Hand-over note, science kit visit

The customer is a brand selling science kits online, straight to parents. They want a small do-it-yourself walking robot. A child of eight or older builds it at the kitchen table, switches it on and watches it walk forward on legs. No steering and no remote control. It has a friendly face. They plan 100,000 kits a year, and this is a cheap product. Most of their returns today read "it won't walk" or "a part came bent or was missing".

What they need:

- It runs on one alkaline AA cell (IEC LR6, up to 14.5 x 50.5 mm, 1.5 V), which the child can change. Five hours of walking per cell.
- It crosses a metre of smooth table in 40 s or less.
- Standing, it stays within 100 mm in every direction and weighs no more than 80 g with its cell.
- It's posted unbuilt in a soft bag, through a letterbox, so nothing in the kit may be thicker than 25 mm.
- The child needs no soldering iron, no screwdriver and no more force than an eight-year-old has. An adult may help with glue.
- Children will hold a leg while it runs. That mustn't break the drive or leave the robot walking badly afterwards.
- A leg takes an upward knock of 20 N without lasting damage to the drive. The on/off control takes a 4 N push.
- Indoor use, dry. It has to pass EN 71, so no bare sharp ends within a child's reach.

The maker packs craft and science kits and cuts simple parts in-house. There's no money for injection moulds, and factory assembly before bagging must stay under a minute a kit.

---

**What the walk demands**

At the 80 g limit the robot weighs 0.78 N. If a leg meets the floor 20 mm ahead of its axle, lifting takes 0.78 N x 20 mm = 0.016 N m. A metre in 40 s is 25 mm/s. These two figures choose the drive. Posting, small hands and the ban on new plastic moulds choose nearly everything else.

**1. Two off-centre legs and two fixed feet**

A crank linkage with four or six legs looks more lifelike, but it needs many pivots that a child must align. Round wheels roll and never step. I put one D-shaped leg on each end of a single shaft, off centre, with two fixed feet under the body. In each turn the legs' two corners come down one after the other, and each vaults the body forward and sets it back on its feet.

Both legs work in phase. In opposite phase they would lift one side at a time and twist the robot. The child sets the phase by laying both flats on the table.

**2. A bought gear motor is the frame**

A gearbox of our own needs moulds, so I buy a complete TT gear motor with a shaft on both sides. It stands upright: the face goes on the motor, the switch on the chest, the cell on the back. Laid flat, its top would be only about 30 mm up (22.5 mm of case on a 7.4 mm base), and the face would need a post.

- **Ratio.** Stages of 8:24, 9:36, 16:29 and 14:31 give 48.2:1 and about 110 rpm unloaded. I estimate 25 mm of travel per turn, as the heels drag. The 120:1 version would turn at about 44 rpm, or 18 mm/s: too slow.
- **Winding.** The 1.5–3 V winding draws 0.84 A stalled on one cell, fuse included. That gives 0.00124 N m at the rotor x 48.2 x 0.66 efficiency = 0.039 N m at the legs, 2.4 times the need. The common 3–6 V winding would give an estimated 0.013 N m, short of the 0.016 N m needed.
- **Gears and bearings.** At stall the last mesh carries 0.039 N m / 7.75 mm = 5.0 N, about 12 MPa in the acetal teeth (2.7 mm face, module 0.5, form factor 0.3), against about 60 MPa at yield. The shaft runs in plain bores; the 20 N knock puts 45 N / (5.4 x 1 mm) = 8 MPa on the thinner one, against about 40 MPa for ABS.

**3. Leg shape and axle height**

The axle stands 18.6 mm above the soles: foot 1.6, tape 0.8, disc 5, gearbox 11.2. Each leg is half an ellipse, 37 mm along the flat and 24 mm high, with its hole 16.5 mm from the flat.

- The rounded corners reach 24.6 mm, so they lift the axle 6 mm.
- With the body level, a corner first touches 16 mm ahead of the axle (√(24.6² − 18.6²)), inside the 20 mm assumed.
- The crown lies 7.5 mm from the hole. When it points down it clears the floor by 11 mm and the robot rests on its feet.

The legs are 7.5 mm EVA foam, which grips a table and doesn't crack in the post.

**4. Turning a foam leg without a hub**

A moulded hub is ruled out. At the same squeeze, foam straight on a 2 mm pin would hold only about a third of what it holds on a 3.56 mm sleeve ((2 / 3.56)²). The torque passes through three tight fits:

- A 2 mm steel pin, 25 mm long, is pressed 7 mm into the shaft's 1.95 mm end hole. Knurls key it there and in the sleeve.
- A silicone sleeve with a 1.5 mm bore is stretched over the pin. With the leg's squeeze on it, it holds an estimated 0.05 N m before the knurl counts.
- The leg's 1.4 mm hole is stretched over the sleeve, which is then about 3.56 mm thick. When new it holds an estimated 0.068 N m.

Both estimates exceed the 0.039 N m stall torque, so a held leg should stall the motor and the legs stay in phase.

A 20 N knock at the middle of the leg acts 11.8 mm from where the pin is held: 236 N mm / 0.785 mm³ = 300 MPa, against about 500 MPa for drawn C45 wire. At the leg's outer face it's 400 MPa. A 1.5 mm pin would see over 700 MPa. The shaft sees up to 48 MPa where its flats begin (20 N x 24 mm / 10 mm³), before the notch there.

Seating a pin takes an estimated 310 N, too much for a child. The factory fits pins and sleeves. The closed sleeve ends put 1.3 mm of silicone over the steel, and there are no loose pins to lose.

**5. Base and balance**

The cell, 23 g of the 67 g, hangs 20 mm behind the axle and moves the centre of mass about 7 mm back. The feet are birch craft stick, 68 x 17.5 x 1.6 mm, reaching 27.5 mm behind the axle and 40.5 mm ahead. A 6 mm lift over the heel tilts the body about 14°. With the mass some 40 mm up, that leaves roughly 10 mm before it tips. The feet clear the legs by 3.5 mm.

A 41 mm foam disc joins feet to gearbox. The gearbox has a lug underneath, and a 5 mm hole in the disc grips its corners and centres the disc while the glue sets.

**6. One wire loop**

The circuit is cell, red lead with a fuse, motor, blue link, latching switch, black lead, cell. Bare ends are twisted through eyes, with no solder. The switch is rated 1.5 A against 0.84 A at stall. The wires stay more than 10 mm clear of the legs. Swapped motor wires make it walk backward, which the leaflet should explain.

Touching wire ends could short the cell and burn a child, so the holder is bought with a resettable fuse in its red lead. It carries 1.1 A and trips at 2.2 A; a fresh cell drives about 1.5 V / 0.35 Ω = 4.3 A through a short. The fuse's estimated 0.1 Ω lowers the stall torque from 0.042 to 0.039 N m. A tripped fuse is itself about 100 °C hot while the short lasts, so it must be bought with an insulating cover that keeps fingers off it. How warm the wires get before it trips, and the cover after, is to be tested, also with a tired cell, which may never trip it. The fuse hangs in the free loop beside the motor, where the model draws plain lead.

**Making**

- **Axle pins (2):** C45 wire, cut and pointed in one blow, knurled in one pass, nickel plated.
- **Sleeves (2):** silicone, 70 Shore A, pressed in a small mould over a core pin.
- **Legs (2), disc, face:** EVA sheet cut on steel-rule dies, so each is a flat outline. The disc's hole is punched. The legs' holes are too slim for a punch and are drilled in a jig.
- **Bought:** gear motor, switch, one-cell holder with a fuse in its red lead, AA cell, eyes, craft sticks, seven foam tape pads, wires, card box.

**Assembly**

1. Factory: press in both pins, push on both sleeves, box the gear motor.
2. Push on the legs, flats on the table.
3. An adult glues the disc under the gearbox with hot-melt.
4. Stick the eyes on the face and tape the face to the motor.
5. Tape on the switch and the holder, and twist on the wires.
6. Tape on the feet and fit the cell.

The cell snaps out at the back. A leg that has slipped is turned back by hand.

**Check against the brief**

| Target | Verdict |
|---|---|
| One AA cell, changed by the child | Met for size: the holder's bay is 14.6 mm wide and 55 mm long; the force to snap the cell out is to be tested |
| Five hours | To be tested; 0.5 W / 1.5 V x 5 h = 1.7 Ah, close to what an alkaline AA gives |
| A metre in 40 s | Not met on a half-used cell, by estimate: about 32 s under load with a fresh cell, but at 1.2 V about 47 rpm x 25 mm / 60 s = 20 mm/s, or 50 s; that needs a stronger winding, which draws more current, so the five hours must be tested with it |
| 100 mm standing | Met: 75.6 wide, 68 long, 88 high over the wire loop |
| 80 g | Met by estimate: 67 g |
| 25 mm thick in the bag | To be measured on packed boxes; 24.5 mm for the gear motor in its box leaves 0.5 mm for play and bulging card |
| Posting in a soft bag | To be tested; a hard blow on a sleeve's tip could bend a pin, at 500 MPa x 0.785 mm³ / 18.3 mm = 21 N. The gear motor needs a folded card box, 22.5 + 2 x 1 = 24.5 mm thick in 1 mm card; how each bag is checked for missing parts is to be settled |
| No tools, small forces | To be tested; the legs fit tightly, at an estimated 38 N to pull off |
| Held leg | Not met if an old leg slips; to be tested, new and aged; the sleeve holds an estimated 0.05 N m against 0.039 N m, a thin margin |
| 20 N knock | Met in bending for the pin; not shown for the shaft, with 48 MPa and a notch against about 60 MPa for acetal: if it yields in a test, the step at its flats must be rounded; the shaft's hole round the pressed-in pin and the foam's recovery are to be tested |
| 4 N push | Glue sees 4 N x 27 mm / 469 mm³ = 0.23 MPa, against an estimated 1 MPa; to be tested |
| EN 71 | Not met yet: the twisted wire ends are bare and within reach, so they need covers; the rest is to be tested |
| Factory work under a minute | To be tested; two pressings, two pushes (in phase, once shape turns the legs) and boxing the gear motor |
| Cheap | Not costed; quotes are needed for 100,000 a year, also for the sleeves' mould |

Weak spots, all still open:

- Foam takes a set, so an old leg may slip when held. Before release each leg must be turned by shape, not by squeeze alone; the factory, no longer the table, then sets the phase. Still to be worked out are a key broad enough not to crush the foam, and its hold on the pin. It must also give way before the gears do, as the slip does now, when a knock catches a corner (20 N x 24.6 mm = 0.49 N m).
- The face tape touches the round motor along a strip only about 4.5 mm wide, and a groove in the motor's end cap breaks the upper half of it. A thicker, softer tape must widen the strip.
- A 4 N push is six times the robot's weight, so the child must hold it while switching. The customer has yet to be asked whether that will do.

The model that follows doesn't have legs turned by shape, the stronger winding, the thicker face tape, the fuse's cover or the wire ends' covers yet.

design.py (build123d, millimetres) builds the pieces and their assembly, and ends with product, the parts list, where each made piece names the folder of its shop programs. Its other words: bodies: what moves as one, the first standing still; joins: how the copies of a body hold; joints: a tree, each at 0 in the pose drawn; holds_by: the pair that keeps a setting, or hand, or load; stops: copies that meet at the end of a range; couples: gears, screws, belts and cables; rolls: how it runs on the floor; cables: drawn only; order: each copy with the way it comes from, and how far; show: about six seconds of the product at work; along: threaded on before the wire is fixed; wobbles: wheels off centre; yearly: how many are made in a year; spec: the ratings, loads, sizes and flows of such a product; drives: what moves each axis. Part 1 of 2:

FILE: design.py
"""DIY walking robot kit, one-cell version.

A bought 48:1 TT gear motor is glued on a foam disc with two wooden feet. Two foam legs, set off
centre on its output shaft, vault it forward once a turn. It walks toward -y.
"""
import math

from build123d import *


DRAFT, SHAFT_DRAFT = 0.7, 0.55

# Feet, disc and foam tape
FOOT_L, FOOT_W, FOOT_T, FOOT_EDGE = 68, 17.5, 1.6, 0.4
FOOT_X, TOE_Y = 14, -40.5
DISC_D, FOAM_T = 41, 5
DISC_HOLE = 5  # grips the corners of the case's lug, which centres the disc while its glue sets
TAPE_T, TAPE_W = 0.8, 10
FOOT_TAPE_L, FACE_TAPE_L, SHORT_TAPE_L = 26, 31, 15
FOOT_TAPE_Y = (-12, 9.5)
HOLDER_TAPES, HOLDER_TAPE_PITCH = 3, 10.2
FACE_TAPE_SQUEEZE = 0.25  # it beds on the round can

# Case of the TT gear motor: its origin is on the output shaft, in the parting plane; y runs toward the motor, z outward
CASE_W, CASE_LOW, CASE_HIGH, CASE_R, CASE_EDGE = 22.5, 11.2, 25.8, 5, 0.4
BASE_DEPTH, COVER_DEPTH, WALL = 8.7, 10.1, 1.3
NECK_R, NECK_L = 11.2, 11.5
CENTRES = 11.2  # output shaft to gear pin; the gears' own is 11.25, and all the bearings' play opens it to 11.38
LUG_W, LUG_T, LUG_HOLE = 5, 1.4, 2.8
MOUNT_AT, MOUNT_D = (8.75, 20), 3
SCREW_AT, SCREW_D, SCREW_L, SCREW_HEAD_D, SCREW_HEAD_H = (6.4, 22.9), 2, 14, 3.8, 1.66
POCKET_D, SCREW_SINK, POCKET_GAP = 4, 2, 2.4  # each head's pocket opens into the mounting hole beside it
POCKET_WALL, PILOT_D, BOSS_D = 1, 1.6, 4.4
PEGS_AT, PEG_D, PEG_L, PEG_BOSS_D = [(8.3, -8.3), (9.3, 7.1), (9.3, 23.7)], 1.6, 2, 3.8
STUD_D, STUD_H = 4, 1.8  # the gear pin's boss on the cover
SHAFT_BOSS_D, BEARING_L, CAN_PLAY = 7.9, 2.5, 0.2
HOOK_W, HOOK_OUT, HOOK_LIP = 5, 2.7, 1.2
HOOK_TIP, HOOK_SEAT, HOOK_TOP = 30.4, 31.6, 33.5
RUN, SLIP = 0.1, 0.1  # play on the diameter of a running fit, and of a seat
LEAD_IN = 0.3  # chamfer of bores, pins and tooth ends

# Gear train, 8:24, 9:36, 16:29, 14:31 = 48.2:1
MODULE, PRESSURE, BACKLASH, SHIFT = 0.5, math.radians(20), 0.1, 0.3
TIP_CUT = 0.03  # leaves a land on the teeth of the two smallest pinions
MOTOR_TEETH, CROWN_TEETH, CROWN_PINION_TEETH = 8, 24, 9
LARGE_TEETH, LARGE_PINION_TEETH, SMALL_TEETH, SMALL_PINION_TEETH, OUTPUT_TEETH = 36, 16, 29, 14, 31
RATIO = CROWN_TEETH / MOTOR_TEETH * LARGE_TEETH / CROWN_PINION_TEETH * SMALL_TEETH / LARGE_PINION_TEETH * OUTPUT_TEETH / SMALL_PINION_TEETH
# The stack along the shaft, measured from the parting plane into the cover
END_PLAY, CROWN_FLOAT = 0.15, 0.05  # the mesh pushes the crown gear onto its boss
CROWN_BACK, CROWN_WEB = -4.7, 1.2
CROWN_RIM = (5.75, 6.75)
LARGE_FROM, SMALL_FROM, OUTPUT_FROM = -1.2, 3, 5.6
WHEEL_T, OUTPUT_T, HUB_D, HUB_H, COLLAR_D = 2, 2.7, 3.8, 0.4, 7
IDLER_PILOT, PILOT_PLAY = 0.6, 0.3  # the large idler's back sits over the base's boss until the shaft is in
PINION_L, PINION_BORE, PINION_REACH = 5, 1.98, 9.7  # 0.02 tight on the crests of the motor shaft's knurl
GEAR_PIN_L, PIN_D, BASE_PIN_SEAT, COVER_PIN_SEAT = 18, 2, 1.98, 2.05  # pressed into the base, slipped into the cover

# Output shaft and legs
SHAFT_L, SHAFT_D, SHAFT_FLATS, SHAFT_FLAT_L = 37, 5.4, 3.7, 8.8
SHAFT_HOLE, SHAFT_HOLE_L, SHAFT_CORE = 1.95, 7, 1.7
AXLE_PIN_L = 25
KNURLS = [(0.5, 6.5), (9.5, 24.5)]  # straight knurls key the pin in the shaft and in the sleeve; the solid is plain
SLEEVE_D, SLEEVE_L, SLEEVE_TIP = 3.3, 18, 1.3
SLEEVE_BORE = 1.5  # silicone of 70 Shore A, stretched a third over the pin to carry the leg's torque
LEG_W, LEG_H, LEG_T, LEG_DROP, LEG_X = 37, 24, 7.5, 16.5, 30
LEG_HOLE = 1.4  # stretched over the sleeve, to carry the leg's torque

# Size 130 motor: its origin is the can's front face, z runs to the end cap
CAN_D, CAN_FLATS, CAN_L, CAN_WALL, MOTOR_L = 20.1, 15.1, 20, 0.6, 25
NOSE_D, NOSE_L = 6.1, 1.6
SLIT_W, SLIT_L, GROOVE_DEPTH = 0.9, 2.2, 1.5
CAP_R, CAP_GROOVE, CAP_BOSS_D, CAP_BOSS_FLAT, CAP_BOSS_NOSE, CAP_BOSS_H = 3, 2.6, 9.8, 4, 5.7, 2
MOTOR_SHAFT_D, MOTOR_SHAFT_FRONT, MOTOR_SHAFT_REAR = 2, 9, 28.2
ARMATURE_D, ARMATURE_FROM, ARMATURE_L, POLE_W, COMMUTATOR_D = 12.8, 5, 8, 2, 3.6
TAG_Y, TAG_Z, TAG_X, TAG_W, TAG_T = 5.7, 21.8, 9.8, 2.2, 0.25

# Strap, in the motor's coordinates
STRAP_T, STRAP_W, STRAP_RING_D, STRAP_BEND = 1, 8.6, 16.6, 4
STRAP_END, STRAP_EYE_W, STRAP_EYE_H, STRAP_WINDOW = 2.5, 11.2, 9, (5.6, 3.8)
STRAP_MARK_X, STRAP_MARK_D, MARK_DEPTH = 7, 3.4, 0.15  # round marks of the ejector pins
STRAP_STRETCH = 0.5  # holds the motor down on its seat

# Face and eyes
LOBE_D, EYE_X, BRIDGE_H, FACE_ABOVE_MOTOR = 14, 10.6, 5, 19.8
EYE_D, EYE_BACK_T, DOME_D, DOME_H, DOME_T, PUPIL_D, PUPIL_T = 10.3, 0.4, 8.4, 2.8, 0.2, 5.8, 0.3

# Switch: its origin is the middle of its back, z runs to the button
SWITCH_W, SWITCH_L, SWITCH_T, SWITCH_SEAM, SWITCH_ABOVE_AXLE = 12, 18, 5.4, 2.2, 16
SWITCH_BOSS_D, SWITCH_BOSS_H, BUTTON_D, BUTTON_TOP, BUTTON_TRAVEL = 8.4, 1.2, 5.4, 9.6, 1.5
NOTCH, NOTCH_PITCH = 1.3, 9.4
SWITCH_MARK_D, SWITCH_MARK_PITCH = 1, (4, 13)
SWITCH_ROOM = (1, 4.4)
TAB_W, TAB_L, TAB_FROM, TAB_T, TAB_NECK, TAB_Z, TAB_SLOT = 5, 5.6, 10.6, 0.3, 2.6, 0.9, (2.3, 3.5)

# Holder for one IEC LR6 (AA) cell: its origin is the middle of its back, z runs to the open side
HOLDER_L, HOLDER_W, HOLDER_H, HOLDER_WALL, HOLDER_END, HOLDER_ABOVE_MOTOR = 58, 17, 14.5, 1.2, 1.5, 27
HOLDER_SIDE_H, LIP_H, LIP_L, LIP_Y = 9, 11.5, 11, 13
FLOOR_HOLES, FLOOR_HOLE_D, FLOOR_HOLE_PITCH = 5, 2.2, 7.5
CELL_D, CELL_L, CELL_NUB_D, CELL_NUB_L = 14.3, 50.3, 5.1, 1.2
EYELET_D, EYELET_H, EYELET_RECESS_D, EYELET_RECESS = 2.2, 0.7, 7.6, 0.6
LEAD_AT, LEAD_SLIT, LEAD_D, LINK_D = (-5.2, 3.6), 0.5, 1.4, 1
SPRING_WIRE, SPRING_R, SPRING_TURNS, SPRING_PRESS = 0.6, (4.6, 2), 3, 0.2

# Places
DISC_Z = FOOT_T + TAPE_T
AXLE_Z = DISC_Z + FOAM_T + CASE_LOW
PARTING_X = (COVER_DEPTH - BASE_DEPTH) / 2
MOTOR_Z = AXLE_Z + CASE_HIGH
FACE_Z, FACE_Y = MOTOR_Z + FACE_ABOVE_MOTOR, FACE_TAPE_SQUEEZE - CAN_D / 2 - TAPE_T
BACK_Y = CASE_W / 2 + TAPE_T
CELL_AXIS = HOLDER_WALL + CELL_D / 2
BAY_END = HOLDER_L / 2 - HOLDER_END
PIN_FROM = SHAFT_L / 2 - SHAFT_HOLE_L
GEAR_PIN_FROM = WALL - BASE_DEPTH - 0.3

LOW = (Align.CENTER, Align.CENTER, Align.MIN)
HIGH = (Align.CENTER, Align.CENTER, Align.MAX)


def both(*points):
    """The points and their mirror images across the y axis."""
    return [(side * x, y) for x, y in points for side in (-1, 1)]


def polar(radius, angle):
    return radius * math.cos(angle), radius * math.sin(angle)


def drafted(outline, height, angle=DRAFT):
    """The outline drawn up along z (down, if height is negative), narrowing by the angle."""
    way = Vector(0, 0, height).normalized()
    prisms = []
    for island in outline.faces():
        with BuildPart() as prism:
            extrude(island, amount=abs(height), dir=way)
            draft([face for face in prism.faces() if abs(face.normal_at().Z) < 0.5], Plane(island.center(), z_dir=way), angle)
        prisms.append(prism.part)
    return prisms


def discs(diameter, places, z=0):
    with BuildSketch(Plane.XY.offset(z)) as sketch:
        with Locations(*places):
            Circle(diameter / 2)
    return sketch.sketch


def patch(width, y0, y1, z=0):
    """A rectangle that is centred on the y axis."""
    with BuildSketch(Plane.XY.offset(z)) as sketch:
        with Locations((0, (y0 + y1) / 2)):
            Rectangle(width, y1 - y0)
    return sketch.sketch


def lead_in(diameter):
    """The chamfer at the mouth of a bore that runs up from z = 0."""
    with BuildPart() as cone:
        Cone(diameter / 2 + LEAD_IN, diameter / 2, LEAD_IN, align=LOW)
    return cone.part


def flatted(diameter, flats):
    """A circle with two flats that face along x."""
    with BuildSketch() as outline:
        Circle(diameter / 2)
        Rectangle(flats, diameter + 1, mode=Mode.INTERSECT)
    return outline.sketch


# ---------------------------------------------------------------- gear motor: case

def case_outline(inset=0):
    with BuildSketch() as outline:
        with Locations((0, (CASE_HIGH - CASE_LOW) / 2)):
            Rectangle(CASE_W - 2 * inset, CASE_LOW + CASE_HIGH - 2 * inset)
        fillet(outline.vertices().group_by(Axis.Y)[0], CASE_R - inset)
        fillet(outline.vertices().group_by(Axis.Y)[-1], 0.6)
    return outline.sketch


def case_skin(depth):
    """The outside of a case half, solid: box, motor neck, strap hook and half of the lug."""
    with BuildPart() as neck:
        with BuildSketch(Plane.XZ.offset(1 - CASE_HIGH)):
            Circle(NECK_R)
        extrude(amount=-NECK_L - 2)
        add(drafted(patch(CASE_W + 2, 0, CASE_HIGH + NECK_L), BASE_DEPTH), mode=Mode.INTERSECT)
        fillet(neck.faces().sort_by(Axis.Y)[-1].edges().sort_by(Axis.Z)[1:], CASE_EDGE)
    with BuildPart() as hook:
        add(drafted(patch(HOOK_W, HOOK_TIP, HOOK_TOP, BASE_DEPTH), HOOK_OUT))
        fillet(hook.edges().group_by(Axis.Z)[-1].filter_by(Axis.X), 0.7)
    with BuildPart() as skin:
        add(drafted(case_outline(), depth))
        fillet(skin.edges().group_by(Axis.Z)[-1], CASE_EDGE)
        add(neck.part)
        add(hook.part)
        add(drafted(patch(LUG_W, -CASE_LOW - LUG_W, 0), LUG_T))
    return skin.part


def gear_room_outline():
    """The room inside the wall, between the bosses of pegs, screws and mounting holes."""
    corner = (CASE_W / 2 - WALL, CASE_HIGH - WALL)
    with BuildSketch() as outline:
        add(case_outline(WALL))
        with Locations(*both(MOUNT_AT)):
            Circle(MOUNT_D / 2 + 1.1, mode=Mode.SUBTRACT)
        with Locations(*both(SCREW_AT)):
            Circle(BOSS_D / 2, mode=Mode.SUBTRACT)
        with Locations(*both(*PEGS_AT[:2])):
            Circle(PEG_BOSS_D / 2, mode=Mode.SUBTRACT)
        with Locations(*both(corner)):
            Rectangle(2 * (corner[0] - SCREW_AT[0] - 0.5), 2 * (corner[1] - MOUNT_AT[1]), mode=Mode.SUBTRACT)
    return outline.sketch


def case_half(depth, pads=()):
    """The skin, hollowed: what base and cover have in common. The pads stand inside it."""
    with BuildPart() as seat:  # for a size 130 motor
        with BuildSketch(Plane.XZ.offset(1 - CASE_HIGH)):
            Circle((CAN_D + CAN_PLAY) / 2)
        extrude(amount=-NECK_L - 2)
        add(drafted(patch(CASE_W, CASE_HIGH - SLIP, CASE_HIGH + 2 * NECK_L), (CAN_FLATS + CAN_PLAY) / 2), mode=Mode.INTERSECT)
    with BuildPart() as half:
        add(case_skin(depth))
        add(drafted(gear_room_outline(), depth - WALL), mode=Mode.SUBTRACT)
        for pad in pads:
            add(pad)
        add(seat.part, mode=Mode.SUBTRACT)
        with BuildSketch(Plane.XZ.offset(-CASE_HIGH)):  # centres the motor's nose
            Circle((NOSE_D + SLIP) / 2)
        extrude(amount=WALL + 1, mode=Mode.SUBTRACT)
        window = patch(HOOK_W + 0.6, HOOK_TIP - 1, HOOK_SEAT, CAN_FLATS / 2)  # the core reaches the hook through it
        add(drafted(window, BASE_DEPTH + HOOK_OUT - HOOK_LIP - CAN_FLATS / 2), mode=Mode.SUBTRACT)
        add(drafted(discs(MOUNT_D + 0.2, both(MOUNT_AT)), depth), mode=Mode.SUBTRACT)  # for M3, as on every TT gear motor
        with Locations((0, -CASE_LOW - LUG_W / 2)):
            Cylinder(LUG_HOLE / 2, LUG_T, align=LOW, mode=Mode.SUBTRACT)
    return half.part


def make_case_base():
    floor, shaft_boss, pin_boss = BASE_DEPTH - WALL, END_PLAY - LARGE_FROM - IDLER_PILOT, CROWN_FLOAT - CROWN_BACK
    with BuildPart() as base:
        add(case_half(BASE_DEPTH))
        add(drafted(discs(SHAFT_BOSS_D, [(0, 0)], floor), shaft_boss - floor))  # centres and carries the large idler
        add(drafted(discs(BOSS_D, [(0, CENTRES)], floor), pin_boss - floor))  # carries the crown gear
        Cylinder((SHAFT_D + RUN) / 2 + LEAD_IN, BASE_DEPTH - BEARING_L, align=LOW, mode=Mode.SUBTRACT)  # relief behind the bearing
        Cylinder((SHAFT_D + RUN) / 2, BASE_DEPTH, align=LOW, mode=Mode.SUBTRACT)
        with Locations((0, 0, BASE_DEPTH - BEARING_L)):
            add(lead_in(SHAFT_D + RUN), mode=Mode.SUBTRACT)
        with Locations((0, CENTRES)):  # the gear pin lies between two blind seats
            Cylinder(BASE_PIN_SEAT / 2, -GEAR_PIN_FROM, align=LOW, mode=Mode.SUBTRACT)
        with Locations((0, CENTRES, pin_boss)):
            add(lead_in(BASE_PIN_SEAT), mode=Mode.SUBTRACT)
        add(drafted(discs(PILOT_D + 0.06, both(SCREW_AT)), floor), mode=Mode.SUBTRACT)
        with Locations(*both(*PEGS_AT)):
            Cylinder(PEG_D / 2, PEG_L, align=HIGH)
        chamfer(base.edges().group_by(Axis.Z)[0], LEAD_IN)
    return base.part


def pocket_outline():
    """The pockets of the screw heads, each with its gap into the mounting hole."""
    with BuildSketch(Plane.XY.offset(COVER_DEPTH)) as outline:
        for screw, mount in zip(both(SCREW_AT), both(MOUNT_AT)):
            with Locations(screw):
                Circle(POCKET_D / 2)
            SlotCenterPoint((Vector(screw) + Vector(mount)) / 2, mount, POCKET_GAP)
    return outline.sketch


def make_case_cover():
    floor, seat = COVER_DEPTH - WALL, COVER_DEPTH - SCREW_SINK
    pads = drafted(discs(POCKET_D + 2 * POCKET_WALL, both(SCREW_AT), floor), seat - POCKET_WALL - floor)  # wall round the pockets
    with BuildPart() as cover:
        add(case_half(COVER_DEPTH, [pad & case_skin(COVER_DEPTH) for pad in pads]))
        add(drafted(discs(STUD_D, [(0, CENTRES)], COVER_DEPTH), STUD_H, 2))
        fillet(cover.edges().group_by(Axis.Z)[-1], CASE_EDGE)
        extrude(pocket_outline(), amount=-SCREW_SINK, mode=Mode.SUBTRACT)
        Cylinder((SHAFT_D + RUN) / 2, COVER_DEPTH, align=LOW, mode=Mode.SUBTRACT)
        with Locations((0, CENTRES)):
            Cylinder(COVER_PIN_SEAT / 2, GEAR_PIN_FROM + GEAR_PIN_L + END_PLAY, align=LOW, mode=Mode.SUBTRACT)
        for y, bore in ((0, SHAFT_D + RUN), (CENTRES, COVER_PIN_SEAT)):
            with Locations((0, y, floor)):
                add(lead_in(bore), mode=Mode.SUBTRACT)
        add(drafted(discs(SCREW_D + 0.4, both(SCREW_AT)), seat), mode=Mode.SUBTRACT)
        add(drafted(discs(PEG_D + SLIP, both(*PEGS_AT)), seat - WALL), mode=Mode.SUBTRACT)  # they end a wall short of the pockets
    return cover.part


def make_case_screw():
    with BuildPart() as screw:
        Cylinder(SCREW_HEAD_D / 2, SCREW_HEAD_H, align=LOW)
        fillet(screw.edges().group_by(Axis.Z)[-1], 0.7)
        with BuildSketch(Plane.XZ):
            Polygon((0, 0), (0, -SCREW_L), (0.2, -SCREW_L), (SCREW_D / 2, 1.6 - SCREW_L), (SCREW_D / 2, 0), align=None)
        revolve()
        with BuildSketch(Plane.XY.offset(SCREW_HEAD_H)):  # cross recess
            Rectangle(2.1, 0.5)
            Rectangle(0.5, 2.1)
        extrude(amount=-1, mode=Mode.SUBTRACT)
    return screw.part


# ---------------------------------------------------------------- gear motor: gears

def half_tooth(teeth, shift, radius):
    """Half the angle that an involute tooth takes up at that radius."""
    pitch = MODULE * teeth / 2
    pressure = math.acos(min(1, pitch * math.cos(PRESSURE) / radius))
    thickness = MODULE * (math.pi / 2 + 2 * shift * math.tan(PRESSURE)) - BACKLASH / 2
    return thickness / (2 * pitch) + math.tan(PRESSURE) - PRESSURE - math.tan(pressure) + pressure


def tip_radius(teeth, shift):
    return MODULE * (teeth / 2 + 1 + shift) - (TIP_CUT if teeth <= CROWN_PINION_TEETH else 0)


def root_radius(teeth, shift):
    return MODULE * (teeth / 2 - 1.25 + shift)


def spur(teeth, shift, toward, gap=False):
    """The outline of a spur gear, with a tooth (or a gap) in the direction toward, in degrees."""
    root, tip = root_radius(teeth, shift), tip_radius(teeth, shift)
    foot = root + MODULE / 4  # below it the gap is rounded
    start = max(foot, MODULE * teeth / 2 * math.cos(PRESSURE))
    flank = [(r, half_tooth(teeth, shift, r)) for r in (start, (start + tip) / 2, tip)]
    step = 2 * math.pi / teeth
    with BuildSketch() as outline:
        with BuildLine():
            for k in range(teeth):
                middle = math.radians(toward) + (k + gap / 2) * step
                for side in (-1, 1):
                    ThreePointArc(*[polar(r, middle + side * a) for r, a in flank])
                    if start > foot:
                        Line(polar(foot, middle + side * flank[0][1]), polar(start, middle + side * flank[0][1]))
                Line(polar(tip, middle - flank[2][1]), polar(tip, middle + flank[2][1]))
                ThreePointArc(polar(foot, middle + flank[0][1]), polar(root, middle + step / 2), polar(foot, middle + step - flank[0][1]))
        make_face()
    return outline.sketch


def toothed(teeth, shift, toward, length, gap, lead_end):
    """A spur gear that stands on z = 0. The teeth are chamfered at the end (0 or -1) that slides into mesh."""
    with BuildPart() as gear:
        Cylinder(tip_radius(teeth, shift) + 0.05, length, align=LOW)
        chamfer(gear.edges().group_by(Axis.Z)[lead_end], LEAD_IN + 0.05)
        extrude(spur(teeth, shift, toward, gap), amount=length, mode=Mode.INTERSECT)
    return gear.part


def spur_wheel(teeth, toward, length):
    return toothed(teeth, -SHIFT, toward, length, True, 0)


def spur_pinion(teeth, toward, length):
    return toothed(teeth, SHIFT, toward, length, False, -1)


def running_bore(shaft, low, high):
    """A gear's bore from z = low to high, with a lead-in at each end."""
    with BuildPart() as bore:
        with Locations((0, 0, low)):
            Cylinder((shaft + RUN) / 2, high - low, align=LOW)
        with Locations(Plane.XY.offset(low), Plane.YX.offset(-high)):
            add(lead_in(shaft + RUN))
    return bore.part


def make_motor_pinion():
    with BuildPart() as pinion:
        extrude(spur(MOTOR_TEETH, SHIFT, 0), amount=PINION_L)
        with Locations((0, 0, PINION_L)):
            CounterSinkHole(PINION_BORE / 2, PINION_BORE / 2 + LEAD_IN / 2, counter_sink_angle=50)
    return pinion.part


def crown_tooth(root):
    """One face tooth along x. At each radius it is the rack tooth that fits the motor pinion there."""
    tip = MODULE * (1 - SHIFT - MOTOR_TEETH / 2)
    with BuildPart() as tooth:
        for radius in (CROWN_RIM[0], CROWN_RIM[1] - 0.1):
            rolling = radius * MOTOR_TEETH / CROWN_TEETH
            slope = math.tan(math.acos(MODULE * MOTOR_TEETH / 2 * math.cos(PRESSURE) / rolling))
            half = rolling * (math.pi / MOTOR_TEETH - half_tooth(MOTOR_TEETH, SHIFT, rolling)) - BACKLASH / 2
            top, foot = half - (tip + rolling) * slope, half - (root + rolling) * slope
            with BuildSketch(Plane.YZ.offset(radius)):
                Polygon((-foot, root), (foot, root), (top, tip), (-top, tip), align=None)
        loft()
    return tooth.part


def make_crown_gear():
    root = -MODULE * (MOTOR_TEETH / 2 + 1.25 + SHIFT)
    tooth, web, top = crown_tooth(root), CROWN_BACK + CROWN_WEB, SMALL_FROM - END_PLAY
    with BuildPart() as crown:
        with Locations((0, 0, CROWN_BACK)):
            Cylinder(CROWN_RIM[1], root - CROWN_BACK, align=LOW)
        with Locations((0, 0, web)):
            Cylinder(CROWN_RIM[0] - 0.05, -CROWN_BACK, align=LOW, mode=Mode.SUBTRACT)
        fillet(crown.edges().filter_by(GeomType.CIRCLE).group_by(Axis.Z)[1], CASE_EDGE)
        with PolarLocations(0, CROWN_TEETH, start_angle=90 + 180 / CROWN_TEETH):
            add(tooth)
        with Locations((0, 0, web)):
            add(spur_pinion(CROWN_PINION_TEETH, -90, top - web))
        add(running_bore(PIN_D, CROWN_BACK, top), mode=Mode.SUBTRACT)
    return crown.part


def make_large_idler():
    length = OUTPUT_FROM - END_PLAY - LARGE_FROM
    with BuildPart() as idler:
        add(spur_wheel(LARGE_TEETH, 90, WHEEL_T))
        add(spur_pinion(LARGE_PINION_TEETH, 90, length))
        Cylinder((SHAFT_BOSS_D + PILOT_PLAY) / 2, IDLER_PILOT, align=LOW, mode=Mode.SUBTRACT)
        add(lead_in(SHAFT_BOSS_D + PILOT_PLAY), mode=Mode.SUBTRACT)
        add(running_bore(SHAFT_D, IDLER_PILOT, length), mode=Mode.SUBTRACT)
    return idler.part


def make_small_idler():
    length = COVER_DEPTH - WALL - END_PLAY - SMALL_FROM
    with BuildPart() as idler:
        add(spur_wheel(SMALL_TEETH, -90, WHEEL_T))
        add(spur_pinion(SMALL_PINION_TEETH, -90, length - HUB_H))
        Cylinder(HUB_D / 2, length, align=LOW)
        add(running_bore(PIN_D, 0, length), mode=Mode.SUBTRACT)
    return idler.part


def make_output_shaft():
    """Its origin is the middle of its length. The ends have the TT standard's 5.4 mm with flats of 3.7, less their draft."""
    gear_from, round_end = OUTPUT_FROM - PARTING_X, SHAFT_L / 2 - SHAFT_FLAT_L
    with BuildPart() as shaft:
        Cylinder(SHAFT_D / 2, 2 * round_end)  # no draft: it runs in the case, and the large idler runs on it
        for way in (1, -1):
            add(drafted(Pos(0, 0, way * round_end) * flatted(SHAFT_D - 0.02, SHAFT_FLATS), way * SHAFT_FLAT_L, SHAFT_DRAFT))
        chamfer(shaft.edges().group_by(Axis.Z)[0] + shaft.edges().group_by(Axis.Z)[-1], LEAD_IN)
        with Locations((0, 0, gear_from)):
            add(spur_wheel(OUTPUT_TEETH, 90, OUTPUT_T))
            Cylinder(COLLAR_D / 2, COVER_DEPTH - WALL - END_PLAY - OUTPUT_FROM, align=LOW)
        for way in (1, -1):
            add(drafted(discs(SHAFT_CORE, [(0, 0)], way * PIN_FROM), -way * PIN_FROM, SHAFT_DRAFT), mode=Mode.SUBTRACT)
        with Locations(Plane.XY.offset(SHAFT_L / 2), Plane.YX.offset(SHAFT_L / 2)):  # the axle pins are pressed in
            CounterSinkHole(SHAFT_HOLE / 2, SHAFT_HOLE / 2 + LEAD_IN / 2, SHAFT_HOLE_L, counter_sink_angle=60)
    return shaft.part


def wire_pin(length):
    with BuildPart() as pin:
        Cylinder(PIN_D / 2, length, align=LOW)
        chamfer(pin.edges().filter_by(GeomType.CIRCLE), LEAD_IN)
    return pin.part


def make_gear_pin():
    return wire_pin(GEAR_PIN_L)


# ---------------------------------------------------------------- gear motor: motor and strap

def cap_boss_outline(grow=0):
    """The end cap's boss, keyed by a flat and a nose."""
    radius, nose = CAP_BOSS_D / 2 + grow, CAP_BOSS_NOSE + grow
    with BuildSketch() as outline:
        with BuildLine():
            corner = math.acos((CAP_BOSS_FLAT + grow) / -radius)
            ThreePointArc(polar(radius, corner), (0, radius), polar(radius, 0.8))
            ThreePointArc(polar(radius, -corner), (0, -radius), polar(radius, -0.8))
            Line(polar(radius, corner), polar(radius, -corner))
            Polyline(polar(radius, 0.8), (nose, 0.9), (nose, -0.9), polar(radius, -0.8))
        make_face()
        fillet(outline.vertices().group_by(Axis.X)[-1], 1.5)
    return outline.sketch


def make_motor_can():
    with BuildPart() as can:
        extrude(flatted(CAN_D, CAN_FLATS), amount=CAN_L)
        fillet(can.edges().group_by(Axis.Z)[0], 0.9)
        Cylinder(NOSE_D / 2, NOSE_L, align=HIGH)
        extrude(Pos(0, 0, CAN_WALL) * flatted(CAN_D - 2 * CAN_WALL, CAN_FLATS - 2 * CAN_WALL), amount=CAN_L, mode=Mode.SUBTRACT)
        Cylinder(NOSE_D / 2 - CAN_WALL, 2 * NOSE_L, mode=Mode.SUBTRACT)
        with BuildSketch(Plane.XZ):  # slits beside the two tabs that hold the cap
            with Locations(*both((CAP_GROOVE / 2 + 0.4, CAN_L))):
                SlotOverall(2 * SLIT_L, SLIT_W, rotation=90)
        extrude(amount=CAN_D, both=True, mode=Mode.SUBTRACT)
    return can.part


def make_motor_bush():
    with BuildPart() as bush:
        with Locations((0, 0, -NOSE_L)):
            Cylinder(NOSE_D / 2 - CAN_WALL, NOSE_L + CAN_WALL, align=LOW)
        Cylinder(MOTOR_SHAFT_D / 2 + 0.02, CAN_L, mode=Mode.SUBTRACT)
    return bush.part


def make_motor_magnet():
    with BuildPart() as magnet:
        with BuildSketch(Plane.XY.offset(ARMATURE_FROM - 2)):
            Circle(CAN_D / 2 - CAN_WALL)
            Circle(ARMATURE_D / 2 + 0.4, mode=Mode.SUBTRACT)
            with Locations((0, CAN_D / 2 + 3)):
                Rectangle(CAN_FLATS - 3, CAN_D, mode=Mode.INTERSECT)
        extrude(amount=ARMATURE_L + 4)
    return magnet.part


def make_motor_terminal():
    """An eye tag in one piece with its leaf brush; it lies about z = 0."""
    brush = COMMUTATOR_D / 2
    with BuildPart() as terminal:
        with BuildSketch(Plane.XZ.offset(-TAG_Y - TAG_T / 2)):
            SlotCenterPoint(((TAG_X + 5.5) / 2, 0), (TAG_X, 0), TAG_W)
            with Locations((TAG_X, 0)):
                Circle(0.65, mode=Mode.SUBTRACT)
        extrude(amount=TAG_T)
        with BuildSketch():
            Polygon((-1.5, brush), (2, brush), (5.2, TAG_Y), (4.9, TAG_Y), (1.9, brush + TAG_T), (-1.5, brush + TAG_T), align=None)
        extrude(amount=0.6, both=True)
    return terminal.part


TERMINAL_PLACES = [Pos(0, 0, TAG_Z), Pos(0, 0, TAG_Z) * Rot(180, 0, 0)]


def make_motor_cap():
    with BuildPart() as cap:
        extrude(Pos(0, 0, CAN_L) * flatted(CAN_D, CAN_FLATS), amount=MOTOR_L - CAN_L)
        with BuildSketch(Plane.XZ):  # the round sides are crowned
            Rectangle(CAN_D / 2 + 0.01, MOTOR_L, align=Align.MIN)
            fillet(vertices().group_by(Axis.Y)[-1].sort_by(Axis.X)[-1], CAP_R)
        revolve(mode=Mode.INTERSECT)
        with BuildSketch(Plane.XZ):  # and so are the flat sides, under the strap
            Rectangle(CAN_FLATS + 0.02, MOTOR_L, align=(Align.CENTER, Align.MIN))
            fillet(vertices().group_by(Axis.Y)[-1], CAP_R)
        extrude(amount=CAN_D, both=True, mode=Mode.INTERSECT)
        extrude(Pos(0, 0, MOTOR_L) * cap_boss_outline(), amount=CAP_BOSS_H)
        with Locations((0, CAN_D / 2, CAN_L), (0, -CAN_D / 2, CAN_L)):
            Box(CAP_GROOVE, 2 * GROOVE_DEPTH, MOTOR_L - CAN_L, align=LOW, mode=Mode.SUBTRACT)
        extrude(Pos(0, 0, CAN_L) * flatted(CAN_D - 4, CAN_FLATS - 3), amount=3.1, mode=Mode.SUBTRACT)
        with Locations((0, 0, MOTOR_L + CAP_BOSS_H)):
            CounterBoreHole(MOTOR_SHAFT_D / 2 + 0.02, 1.7, 0.5)
            with Locations((3, 0)):
                Box(1, 4, 1, align=HIGH, mode=Mode.SUBTRACT)
        with Locations(*TERMINAL_PLACES):
            add(make_motor_terminal(), mode=Mode.SUBTRACT)
    return cap.part


def make_motor_rotor():
    with BuildPart() as rotor:
        with Locations((0, 0, -MOTOR_SHAFT_FRONT)):
            Cylinder(MOTOR_SHAFT_D / 2, MOTOR_SHAFT_FRONT + MOTOR_SHAFT_REAR, align=LOW)
        chamfer(rotor.edges().filter_by(GeomType.CIRCLE), 0.3)
        with BuildSketch(Plane.XY.offset(ARMATURE_FROM)):  # three poles
            Circle(ARMATURE_D / 2)
            Circle(ARMATURE_D / 2 - 0.9, mode=Mode.SUBTRACT)
            with PolarLocations(ARMATURE_D / 2, 3, start_angle=60):
                Rectangle(4, 1.8, mode=Mode.SUBTRACT)
            with PolarLocations(ARMATURE_D / 4 - 0.2, 3):
                Rectangle(ARMATURE_D / 2 - 0.4, POLE_W)
            Circle(COMMUTATOR_D / 2)
        extrude(amount=ARMATURE_L)
        with Locations((0, 0, CAN_WALL + END_PLAY)):  # thrust sleeve and commutator
            Cylinder(COMMUTATOR_D / 2 - 0.3, ARMATURE_FROM, align=LOW)
        with Locations((0, 0, ARMATURE_FROM + ARMATURE_L)):
            Cylinder(COMMUTATOR_D / 2, TAG_Z + TAG_W / 2 - ARMATURE_FROM - ARMATURE_L, align=LOW)
    return rotor.part


def make_motor_coil():
    with BuildPart() as coil:
        with BuildSketch(Plane.YZ.offset(COMMUTATOR_D / 2 + 0.1)):
            with Locations((0, ARMATURE_FROM + ARMATURE_L / 2)):
                RectangleRounded(POLE_W + 3.6, ARMATURE_L + 3.6, 1.8)
                Rectangle(POLE_W, ARMATURE_L, mode=Mode.SUBTRACT)
        extrude(amount=2.7)
    return coil.part


def strap_arch(inset):
    """The strap's inner (inset 0) or outer face, seen from the front, closed along its lower end."""
    top, side = MOTOR_L + inset, BASE_DEPTH + 0.1 + inset
    with BuildSketch(Plane.XZ) as arch:
        spread = side + (top - STRAP_END) * math.tan(math.radians(DRAFT))
        Polygon((-spread, STRAP_END), (spread, STRAP_END), (side, top), (-side, top), align=None)
        fillet(vertices().group_by(Axis.Y)[-1], STRAP_BEND + inset)
    return arch.sketch


def strap_windows():
    """The windows that catch the hooks; the strap is stretched to reach them."""
    with BuildPart() as windows:
        for side in (1, -1):
            with BuildSketch(Plane.YZ.offset(side * BASE_DEPTH)):
                with Locations((0, HOOK_SEAT - CASE_HIGH + STRAP_STRETCH)):
                    RectangleRounded(*STRAP_WINDOW, 0.3, align=(Align.CENTER, Align.MIN))
            extrude(amount=side * 2 * STRAP_T)
    return windows.part


def strap_marks():
    """A shallow round mark on each shoulder."""
    with BuildPart() as marks:
        extrude(discs(STRAP_MARK_D, both((STRAP_MARK_X, 0)), MOTOR_L + STRAP_T), amount=-STRAP_BEND)
        extrude(strap_arch(STRAP_T - MARK_DEPTH), amount=STRAP_RING_D, both=True, mode=Mode.SUBTRACT)
    return marks.part


def make_motor_strap():
    with BuildPart() as plan:
        with BuildSketch(Plane.XY.offset(MOTOR_L + STRAP_T)):
            Rectangle(CASE_W, STRAP_W)
        extrude(amount=-MOTOR_L, taper=-DRAFT)
        with Locations((0, 0, MOTOR_L + STRAP_T)):
            Cylinder(STRAP_RING_D / 2, STRAP_BEND, align=HIGH)
        with BuildSketch(Plane.XY.offset(STRAP_END)):
            Rectangle(CASE_W, STRAP_EYE_W)
        extrude(amount=STRAP_EYE_H, taper=DRAFT)
    with BuildPart() as strap:
        extrude(strap_arch(STRAP_T), amount=STRAP_RING_D, both=True)
        extrude(strap_arch(0), amount=STRAP_RING_D, both=True, mode=Mode.SUBTRACT)
        add(plan.part, mode=Mode.INTERSECT)
        extrude(Pos(0, 0, MOTOR_L - 1) * cap_boss_outline(0.15), amount=STRAP_T + 1, mode=Mode.SUBTRACT)
        add(strap_windows(), mode=Mode.SUBTRACT)
        add(strap_marks(), mode=Mode.SUBTRACT)
    return strap.part


# ---------------------------------------------------------------- legs

def make_axle_pin():
    return wire_pin(AXLE_PIN_L)


def sleeve_bore():
    with BuildPart() as bore:
        Cylinder(SLEEVE_BORE / 2, SLEEVE_L - SLEEVE_TIP, align=LOW)
        add(lead_in(SLEEVE_BORE))
    return bore.part


def make_sleeve():
    with BuildPart() as sleeve:
        with BuildSketch(Plane.XZ):
            Rectangle(SLEEVE_D / 2, SLEEVE_L, align=Align.MIN)
            fillet(vertices().group_by(Axis.Y)[-1].sort_by(Axis.X)[-1], SLEEVE_D / 2 - 0.1)
            fillet(vertices().group_by(Axis.Y)[0].sort_by(Axis.X)[-1], 0.3)
        revolve()
        add(sleeve_bore(), mode=Mode.SUBTRACT)
    return sleeve.part


def leg_outline():
    """Half an ellipse; the origin is the axle."""
    with BuildSketch() as outline:
        with Locations((0, -LEG_DROP)):
            Ellipse(LEG_W / 2, LEG_H)
            Rectangle(LEG_W + 2, LEG_H + 1, align=(Align.CENTER, Align.MIN), mode=Mode.INTERSECT)
        fillet(vertices().group_by(Axis.Y)[0], 0.5)
    return outline.sketch


def make_leg():
    with BuildPart() as leg:
        extrude(leg_outline(), amount=LEG_T)
        Cylinder(LEG_HOLE / 2, LEG_T, align=LOW, mode=Mode.SUBTRACT)
    return leg.part


# ---------------------------------------------------------------- disc, feet, face and tape

def make_disc():
    with BuildPart() as disc:
        with BuildSketch():
            Circle(DISC_D / 2)
            with Locations((PARTING_X, 0)):
                Circle(DISC_HOLE / 2, mode=Mode.SUBTRACT)
        extrude(amount=FOAM_T)
    return disc.part


def make_foot():
    """Half a craft stick, tumbled before it is cut. The toe is at the origin, and the grain runs along y."""
    with BuildPart() as foot:
        with BuildSketch():
            with Locations((0, FOOT_W / 2)):
                Circle(FOOT_W / 2)
                Rectangle(FOOT_W, FOOT_L - FOOT_W / 2, align=(Align.CENTER, Align.MIN))
        extrude(amount=FOOT_T)
        fillet(foot.edges().filter_by(Plane.XY).filter_by_position(Axis.Y, -1, FOOT_L - 1), FOOT_EDGE)
    return foot.part


def face_outline():
    with BuildSketch() as outline:
        with Locations(*both((EYE_X, 0))):
            Circle(LOBE_D / 2)
        Rectangle(2 * EYE_X, BRIDGE_H)
        fillet(vertices().filter_by(lambda corner: abs(corner.X) < EYE_X and abs(corner.Y) > 1), 0.8)
    return outline.sketch


def make_face_plate():
    with BuildPart() as face:
        extrude(face_outline(), amount=FOAM_T)
    return face.part


def tape_pad(length):
    with BuildPart() as pad:
        Box(length, TAPE_W, TAPE_T, align=LOW)
    return pad.part


def make_foot_tape():
    return tape_pad(FOOT_TAPE_L)


def make_face_tape():
    return tape_pad(FACE_TAPE_L)


def make_short_tape():
    return tape_pad(SHORT_TAPE_L)


def make_eye_back():
    with BuildPart() as back:
        Cylinder(EYE_D / 2, EYE_BACK_T, align=LOW)
    return back.part


def make_eye_dome():
    with BuildPart() as dome:
        with BuildSketch(Plane.XZ):
            Rectangle(EYE_D / 2, DOME_T, align=Align.MIN)
            Ellipse(DOME_D / 2, DOME_H)
            Ellipse(DOME_D / 2 - DOME_T, DOME_H - DOME_T, mode=Mode.SUBTRACT)
            Rectangle(EYE_D, EYE_D, align=Align.MIN, mode=Mode.INTERSECT)
        revolve()
    return dome.part


def make_eye_pupil():
    with BuildPart() as pupil:
        Cylinder(PUPIL_D / 2, PUPIL_T, align=LOW)
    return pupil.part


# ---------------------------------------------------------------- switch, holder and cell

def make_switch_tab():
    with BuildPart() as tab:
        with BuildSketch(Plane.XY.offset(TAB_Z)):
            with Locations((0, TAB_FROM + TAB_L / 2)):
                RectangleRounded(TAB_W, TAB_L, 0.5)
                SlotOverall(TAB_SLOT[1], TAB_SLOT[0], rotation=90, mode=Mode.SUBTRACT)
        extrude(amount=TAB_T)
        knee = SWITCH_L / 2 + 0.5
        path = [(SWITCH_BOSS_D / 2, SWITCH_SEAM), (knee, SWITCH_SEAM), (knee + 0.7, TAB_Z), (TAB_FROM + 0.2, TAB_Z)]
        with BuildSketch(Plane.YZ):
            Polygon(*path, *[(y + 0.15, z + TAB_T) for y, z in reversed(path)], align=None)
        extrude(amount=TAB_NECK / 2, both=True)
    return tab.part


def make_switch_body():
    with BuildPart() as body:
        with BuildSketch():
            RectangleRounded(SWITCH_W, SWITCH_L, 1.3)
        extrude(amount=SWITCH_T)
        fillet(body.edges().group_by(Axis.Z)[-1], 0.3)
        with BuildSketch(Plane.XY.offset(SWITCH_SEAM)):  # seam of base and lid
            Rectangle(SWITCH_W + 1, SWITCH_L + 1)
            RectangleRounded(SWITCH_W - 0.3, SWITCH_L - 0.3, 1.2, mode=Mode.SUBTRACT)
        extrude(amount=-0.15, mode=Mode.SUBTRACT)
        with GridLocations(SWITCH_W, NOTCH_PITCH, 2, 2):
            Box(NOTCH, NOTCH, SWITCH_T, align=LOW, mode=Mode.SUBTRACT)
        with Locations((0, 0, SWITCH_T)):
            Cone(SWITCH_BOSS_D / 2, SWITCH_BOSS_D / 2 - 0.3, SWITCH_BOSS_H, align=LOW)
            with GridLocations(*SWITCH_MARK_PITCH, 2, 2):
                Cylinder(SWITCH_MARK_D / 2, MARK_DEPTH, align=HIGH, mode=Mode.SUBTRACT)
        with Locations((0, 0, SWITCH_ROOM[0])):
            Cylinder(BUTTON_D / 2 + 0.8, SWITCH_ROOM[1] - SWITCH_ROOM[0], align=LOW, mode=Mode.SUBTRACT)
            Cylinder((BUTTON_D + SLIP) / 2, BUTTON_TOP, align=LOW, mode=Mode.SUBTRACT)
        with PolarLocations(0, 2):
            add(make_switch_tab(), mode=Mode.SUBTRACT)
    return body.part


def make_switch_button():
    foot = SWITCH_ROOM[0] + BUTTON_TRAVEL
    with BuildPart() as button:
        with Locations((0, 0, foot)):
            Cylinder(BUTTON_D / 2, BUTTON_TOP - foot, align=LOW)
            Cylinder(BUTTON_D / 2 + 0.7, SWITCH_ROOM[1] - foot, align=LOW)
        fillet(button.edges().group_by(Axis.Z)[-1], 0.3)
    return button.part


HOLDER_ENDS = [Rot(0, 0, turn) * Pos(0, BAY_END, CELL_AXIS) * Rot(-90, 0, 0) for turn in (0, 180)]  # z points out through the end wall
LEAD_OFFSET = (LEAD_AT[0], CELL_AXIS - LEAD_AT[1])


def make_holder_tray():
    bay = HOLDER_W - 2 * HOLDER_WALL
    with BuildPart() as tray:
        with BuildSketch(Plane.XZ):
            RectangleRounded(HOLDER_W, HOLDER_H, 1, align=(Align.CENTER, Align.MIN))
        extrude(amount=HOLDER_L / 2, both=True)
        with BuildSketch(Plane.XZ):  # the bay narrows under the lips
            with Locations((0, CELL_AXIS)):
                Circle(bay / 2)
                Rectangle(bay, CELL_D / 2, align=(Align.CENTER, Align.MAX))
                Rectangle(CELL_D - 0.9, HOLDER_H, align=(Align.CENTER, Align.MIN))
            with Locations((0, HOLDER_WALL)):
                Rectangle(HOLDER_W, HOLDER_H, align=(Align.CENTER, Align.MIN), mode=Mode.INTERSECT)
        extrude(amount=BAY_END, both=True, mode=Mode.SUBTRACT)
        with BuildSketch(Plane.YZ):  # the sides are low but for two lips each
            with Locations((0, HOLDER_SIDE_H)):
                RectangleRounded(2 * BAY_END, HOLDER_H, 1, align=(Align.CENTER, Align.MIN))
            with Locations(*both((LIP_Y, LIP_H))):
                RectangleRounded(LIP_L, HOLDER_H, 1.2, align=(Align.CENTER, Align.MAX), mode=Mode.SUBTRACT)
        extrude(amount=HOLDER_W, both=True, mode=Mode.SUBTRACT)
        with GridLocations(0, FLOOR_HOLE_PITCH, 1, FLOOR_HOLES):
            Cylinder(FLOOR_HOLE_D / 2, 2 * HOLDER_WALL, mode=Mode.SUBTRACT)
        with Locations(*HOLDER_ENDS):
            with Locations((0, 0, HOLDER_END)):
                CounterBoreHole(EYELET_D / 2, EYELET_RECESS_D / 2, EYELET_RECESS, HOLDER_END)
            with Locations(LEAD_OFFSET):
                Cylinder(LEAD_D / 2 + 0.3, HOLDER_END, align=LOW, mode=Mode.SUBTRACT)
                Box(LEAD_SLIT, LEAD_AT[1], HOLDER_END, align=(Align.CENTER, Align.MIN, Align.MIN), mode=Mode.SUBTRACT)
    return tray.part


def make_holder_eyelet():
    """A brass eyelet, split and rolled over outside, with the tag that the lead is crimped to."""
    outside = HOLDER_END - EYELET_RECESS
    with BuildPart() as eyelet:
        Cylinder(EYELET_D, EYELET_H, align=HIGH)
        Cylinder(EYELET_D / 2, outside, align=LOW)
        with BuildSketch(Plane.XY.offset(outside)):
            with PolarLocations(1.3, 6):
                SlotOverall(2.6, 1)
            Circle(EYELET_D / 2 + 0.2)
        extrude(amount=0.6)
        with BuildSketch():
            SlotCenterPoint((LEAD_OFFSET[0] / 2, LEAD_OFFSET[1] / 2), LEAD_OFFSET, 2.4)
        extrude(amount=-0.25)
        Cylinder(0.7, 2 * HOLDER_END, mode=Mode.SUBTRACT)
    return eyelet.part


def make_holder_spring():
    """A conical spring, 8 long when free; drawn as the cell squeezes it."""
    height = 2 * BAY_END - EYELET_H - CELL_L - 0.2 - SPRING_WIRE + SPRING_PRESS
    steps = 12 * SPRING_TURNS
    with BuildPart() as spring:
        with BuildLine() as coil:
            Spline(*[(*polar(SPRING_R[0] + (SPRING_R[1] - SPRING_R[0]) * k / steps, k * math.pi / 6), height * k / steps) for k in range(steps + 1)])
        with BuildSketch(Plane(coil.line @ 0, z_dir=coil.line % 0)):
            RegularPolygon(SPRING_WIRE / 2, 8)  # round wire
        sweep(path=coil.line, is_frenet=True)
    return spring.part


def make_cell():
    with BuildPart() as cell:
        Cylinder(CELL_D / 2, CELL_L - CELL_NUB_L, align=LOW)
        chamfer(cell.edges().filter_by(GeomType.CIRCLE), 0.4)
        Cylinder(CELL_NUB_D / 2, CELL_L, align=LOW)
    return cell.part


# ---------------------------------------------------------------- assembly

def facing_left(x, z):
    return Location(Plane((x, 0, z), x_dir=(0, -1, 0), z_dir=(-1, 0, 0)))


def facing_right(x, z):
    return Location(Plane((x, 0, z), x_dir=(0, 1, 0), z_dir=(1, 0, 0)))


def facing_front(x, y, z):
    return Location(Plane((x, y, z), x_dir=(1, 0, 0), z_dir=(0, -1, 0)))


def facing_back(x, y, z):
    return Location(Plane((x, y, z), x_dir=(-1, 0, 0), z_dir=(0, 1, 0)))

ON_SHAFT, ON_PIN = facing_left(PARTING_X, AXLE_Z), facing_left(PARTING_X, AXLE_Z + CENTRES)
SHAFT_ENDS = [facing_left(0, AXLE_Z), facing_right(0, AXLE_Z)]
ON_MOTOR = Pos(PARTING_X, 0, MOTOR_Z)
ON_SWITCH = facing_front(0, -BACK_Y, AXLE_Z + SWITCH_ABOVE_AXLE)
ON_HOLDER = facing_back(PARTING_X, BACK_Y, MOTOR_Z + HOLDER_ABOVE_MOTOR - HOLDER_L / 2)
ON_EYES = [facing_front(PARTING_X + side * EYE_X, FACE_Y - FOAM_T, FACE_Z) for side in (-1, 1)]

if __name__ == "__main__":
    screw, magnet, terminal, coil = make_case_screw(), make_motor_magnet(), make_motor_terminal(), make_motor_coil()
    axle_pin, sleeve, leg, foot = make_axle_pin(), make_sleeve(), make_leg(), make_foot()
    foot_tape, short_tape = make_foot_tape(), make_short_tape()
    tab, eyelet = make_switch_tab(), make_holder_eyelet()
    eye_back, eye_dome, eye_pupil = make_eye_back(), make_eye_dome(), make_eye_pupil()
    assembly = Compound(children=[
        facing_right(PARTING_X, AXLE_Z) * make_case_base(),  # Case base-1
        ON_SHAFT * make_case_cover(),  # Case cover-1
        *[ON_SHAFT * Pos(x, y, COVER_DEPTH - SCREW_SINK) * screw for x, y in both(SCREW_AT)],  # Case screw
        ON_PIN * Pos(0, 0, GEAR_PIN_FROM) * make_gear_pin(),  # Gear pin-1
        ON_PIN * make_crown_gear(),  # Crown gear-1
        ON_SHAFT * Pos(0, 0, LARGE_FROM) * make_large_idler(),  # Large idler-1
        ON_PIN * Pos(0, 0, SMALL_FROM) * make_small_idler(),  # Small idler-1
        SHAFT_ENDS[0] * make_output_shaft(),  # Output shaft-1
        ON_MOTOR * make_motor_can(),  # Motor can-1
        ON_MOTOR * make_motor_cap(),  # Motor cap-1
        ON_MOTOR * make_motor_bush(),  # Motor bush-1
        *[ON_MOTOR * Rot(0, 0, turn) * magnet for turn in (0, 180)],  # Motor magnet
        *[ON_MOTOR * place * terminal for place in TERMINAL_PLACES],  # Motor terminal
        ON_MOTOR * make_motor_rotor(),  # Motor rotor-1
        *[ON_MOTOR * Rot(0, 0, turn) * coil for turn in (0, 120, 240)],  # Motor coil
        ON_MOTOR * Pos(0, 0, -PINION_REACH) * make_motor_pinion(),  # Motor pinion-1
        ON_MOTOR * make_motor_strap(),  # Motor strap-1
        *[end * Pos(0, 0, PIN_FROM) * axle_pin for end in SHAFT_ENDS],  # Axle pin
        *[end * Pos(0, 0, PIN_FROM + AXLE_PIN_L + SLEEVE_TIP - SLEEVE_L) * sleeve for end in SHAFT_ENDS],  # Sleeve
        *[end * Pos(0, 0, LEG_X - LEG_T / 2) * leg for end in SHAFT_ENDS],  # Leg
        Pos(0, 0, DISC_Z) * make_disc(),  # Disc-1
        *[Pos(0, y, FOOT_T) * foot_tape for y in FOOT_TAPE_Y],  # Foot tape
        *[Pos(side * FOOT_X, TOE_Y, 0) * foot for side in (-1, 1)],  # Foot
        facing_front(PARTING_X, FACE_Y + TAPE_T, FACE_Z) * make_face_tape(),  # Face tape-1
        facing_front(PARTING_X, FACE_Y, FACE_Z) * make_face_plate(),  # Face plate-1
        *[eye * eye_back for eye in ON_EYES],  # Eye back
        *[eye * Pos(0, 0, EYE_BACK_T) * eye_dome for eye in ON_EYES],  # Eye dome
        *[eye * Pos(0, (PUPIL_D - DOME_D) / 2 + DOME_T + 0.05, EYE_BACK_T) * eye_pupil for eye in ON_EYES],  # Eye pupil
        ON_SWITCH * Pos(0, 0, -TAPE_T) * Rot(0, 0, 90) * short_tape,  # Short tape-1
        ON_SWITCH * make_switch_body(),  # Switch body-1
        ON_SWITCH * make_switch_button(),  # Switch button-1
        *[ON_SWITCH * Rot(0, 0, turn) * tab for turn in (0, 180)],  # Switch tab
        *[facing_back(PARTING_X, BACK_Y - TAPE_T, MOTOR_Z - (k + 0.5) * HOLDER_TAPE_PITCH) * short_tape for k in range(HOLDER_TAPES)],  # Short tape
        ON_HOLDER * make_holder_tray(),  # Holder tray-1
        *[ON_HOLDER * end * eyelet for end in HOLDER_ENDS],  # Holder eyelet
        ON_HOLDER * HOLDER_ENDS[1] * Pos(0, 0, -0.2 - SPRING_WIRE / 2) * Rot(180, 0, 0) * Rot(0, 0, -138) * make_holder_spring(),  # Holder spring-1
        ON_HOLDER * HOLDER_ENDS[0] * Pos(0, 0, -EYELET_H - CELL_L) * make_cell(),  # Cell-1
    ])


def at(place, *point):
    return [round(v, 2) for v in (place * Pos(*point)).position]


def wire(diameter, finish, points):
    """A wire that runs smoothly through the points."""
    chords = [Vector(b) - Vector(a) for a, b in zip(points, points[1:])]
    ways = [chords[0], *(a / a.length ** 2 + b / b.length ** 2 for a, b in zip(chords, chords[1:])), chords[-1]]
    return {"d": diameter, "finish": finish, "through": [["trunk", list(p), [round(v, 2) for v in way.normalized()]] for p, way in zip(points, ways)]}


def copies(name, count):
    return [f"{name}-{k + 1}" for k in range(count)]


def made(name, material, finish, **more):
    return {name: {"folder": name.lower().replace(" ", "_"), "material": material, "finish": finish, **more}}


def bought(name, unit, material, finish, grams, **more):
    return {name: {"bought": unit, "material": material, "finish": finish, "grams": grams, **more}}


def put(names, way, travel):
    return {"put": names, "from": way, "travel": travel}


# The gear motor comes complete, with the low-voltage winding: the 3-6 V one would hardly lift the robot on one cell
MOTOR = "TT gear motor 1:48, 1.5-3 V, 250 rpm, shaft on both sides"
STICK = f"birch craft stick {FOOT_W} x {FOOT_T}, one round end, cut to {FOOT_L}"
TAPE = f"double-sided adhesive foam tape {TAPE_W} x {TAPE_T} on a release liner, cut to"
SWITCH = "latching push switch 18 x 12, push on push off, 30 V 1.5 A"
HOLDER = "battery holder 1 x AA, 58 x 17 x 14.5, leads, resettable fuse 1.1 A in the red lead, 1.5 V"
EYE = "self-adhesive wobbly eye 10 mm"
YELLOW, WHITE, BLUE, BLACK = "#f2cc1a plastic", "#ecebe6 plastic", "#2f7de6 foam", "black plastic"
LEFT, RIGHT, FRONT, BACK, ABOVE, BELOW = [-1, 0, 0], [1, 0, 0], [0, -1, 0], [0, 1, 0], [0, 0, 1], [0, 0, -1]
VOLTS, LOOP_OHMS, GEAR_YIELD = 1.5, 0.35, 0.9 ** 4  # cell, leads and switch 0.25, fuse 0.1; four stages
MOTOR_VOLTS, MOTOR_RPM, MOTOR_STALL, MOTOR_STALL_A, MOTOR_IDLE_A = 3, 12000, 0.0035, 2.1, 0.15
MOTOR_OHMS = MOTOR_VOLTS / MOTOR_STALL_A
STALL_A = VOLTS / (MOTOR_OHMS + LOOP_OHMS)
STALL = round(MOTOR_STALL * (STALL_A - MOTOR_IDLE_A) / (MOTOR_STALL_A - MOTOR_IDLE_A) * RATIO * GEAR_YIELD, 3)  # N m at the legs
LEG_RPM = MOTOR_RPM * (VOLTS - MOTOR_IDLE_A * (MOTOR_OHMS + LOOP_OHMS)) / (MOTOR_VOLTS - MOTOR_IDLE_A * MOTOR_OHMS) / RATIO
MOTOR_FIXED = ["Motor can-1", "Motor cap-1", "Motor bush-1", *copies("Motor magnet", 2), *copies("Motor terminal", 2)]
MOTOR_TURNING = ["Motor rotor-1", *copies("Motor coil", 3)]
GEARBOX = ["Case base-1", "Case cover-1", *copies("Case screw", 2), "Motor strap-1", "Gear pin-1"]
GEARS = ["Motor pinion-1", "Crown gear-1", "Large idler-1", "Small idler-1", "Output shaft-1"]
HOLDER_PADS = copies("Short tape", 1 + HOLDER_TAPES)[1:]
PLUS, MINUS = (at(ON_HOLDER * end, *LEAD_OFFSET, 0) for end in HOLDER_ENDS)
REAR_TAG, FRONT_TAG = (at(ON_MOTOR, TAG_X + 0.8, side * TAG_Y, TAG_Z) for side in (1, -1))
UPPER_TAB, LOWER_TAB = (at(ON_SWITCH, x, y, TAB_Z + TAB_T) for x, y in ((-1.3, TAB_FROM + TAB_L / 2), (0.5, -TAB_FROM - 1)))

product = {
    "name": "DIY walking robot science kit",
    "yearly": 100000,
    "pieces": {
        **made("Axle pin", "steel C45", "nickel"),
        **made("Sleeve", "silicone", "#c8171e silicone"),
        **made("Leg", "foam", BLUE),  # the blue foam is stiff EVA sheet
        **made("Disc", "foam", BLUE),
        **made("Face plate", "foam", BLUE),
        **bought("Foot", STICK, "birch", "beech", 1.2),
        **bought("Foot tape", f"{TAPE} {FOOT_TAPE_L}", "foam", "white foam", 0.05),
        **bought("Face tape", f"{TAPE} {FACE_TAPE_L}", "foam", "white foam", 0.06),
        **bought("Short tape", f"{TAPE} {SHORT_TAPE_L}", "foam", "white foam", 0.03),
        "Cell": {"bought": "CELL AA", "grams": 23},
        **bought("Case base", MOTOR, "ABS", YELLOW, 3.4),
        **bought("Case cover", MOTOR, "ABS", YELLOW, 3.3),
        **bought("Case screw", MOTOR, "steel", "zinc steel", 0.4, threads=[{"male": True, "d": SCREW_D, "pitch": -0.6, "from": [0, 0, 0], "to": [0, 0, -SCREW_L]}]),
        **bought("Motor pinion", MOTOR, "acetal (POM)", WHITE, 0.07),
        **bought("Crown gear", MOTOR, "acetal (POM)", WHITE, 0.4),
        **bought("Large idler", MOTOR, "acetal (POM)", WHITE, 0.8),
        **bought("Small idler", MOTOR, "acetal (POM)", WHITE, 0.6),
        **bought("Output shaft", MOTOR, "acetal (POM)", WHITE, 1.5),
        **bought("Gear pin", MOTOR, "steel", "nickel", 0.45),
        **bought("Motor strap", MOTOR, "TPU", "clear", 0.65, flexible=True),
        **bought("Motor can", MOTOR, "steel", "zinc steel", 5.5),
        **bought("Motor cap", MOTOR, "nylon", BLACK, 1),
        **bought("Motor bush", MOTOR, "bronze", "bronze", 0.25),
        **bought("Motor magnet", MOTOR, "ferrite", "dark grey", 1.9),
        **bought("Motor terminal", MOTOR, "phosphor bronze", "brass", 0.05),
        **bought("Motor rotor", MOTOR, "steel", "steel", 4.2),
        **bought("Motor coil", MOTOR, "copper", "copper", 0.65),
        **bought("Switch body", SWITCH, "nylon", BLACK, 1.2),
        **bought("Switch button", SWITCH, "nylon", BLACK, 0.2),
        **bought("Switch tab", SWITCH, "brass", "nickel", 0.1),
        **bought("Holder tray", HOLDER, "ABS", BLACK, 3),
        **bought("Holder eyelet", HOLDER, "brass", "brass", 0.15),
        **bought("Holder spring", HOLDER, "spring steel", "nickel", 0.15, flexible=True),
        **bought("Eye back", EYE, "PVC", "white plastic", 0.04),
        **bought("Eye dome", EYE, "PET", "clear", 0.03),
        **bought("Eye pupil", EYE, "PVC", BLACK, 0.01, rattles=True),
    },
    "bodies": {
        "trunk": ["Case base-1"],
        "legs": ["Output shaft-1", *copies("Axle pin", 2), *copies("Sleeve", 2), *copies("Leg", 2)],
        "small idler": ["Small idler-1"],
        "large idler": ["Large idler-1"],
        "crown gear": ["Crown gear-1"],
        "rotor": [*MOTOR_TURNING, "Motor pinion-1"],
        "button": ["Switch button-1"],
    },
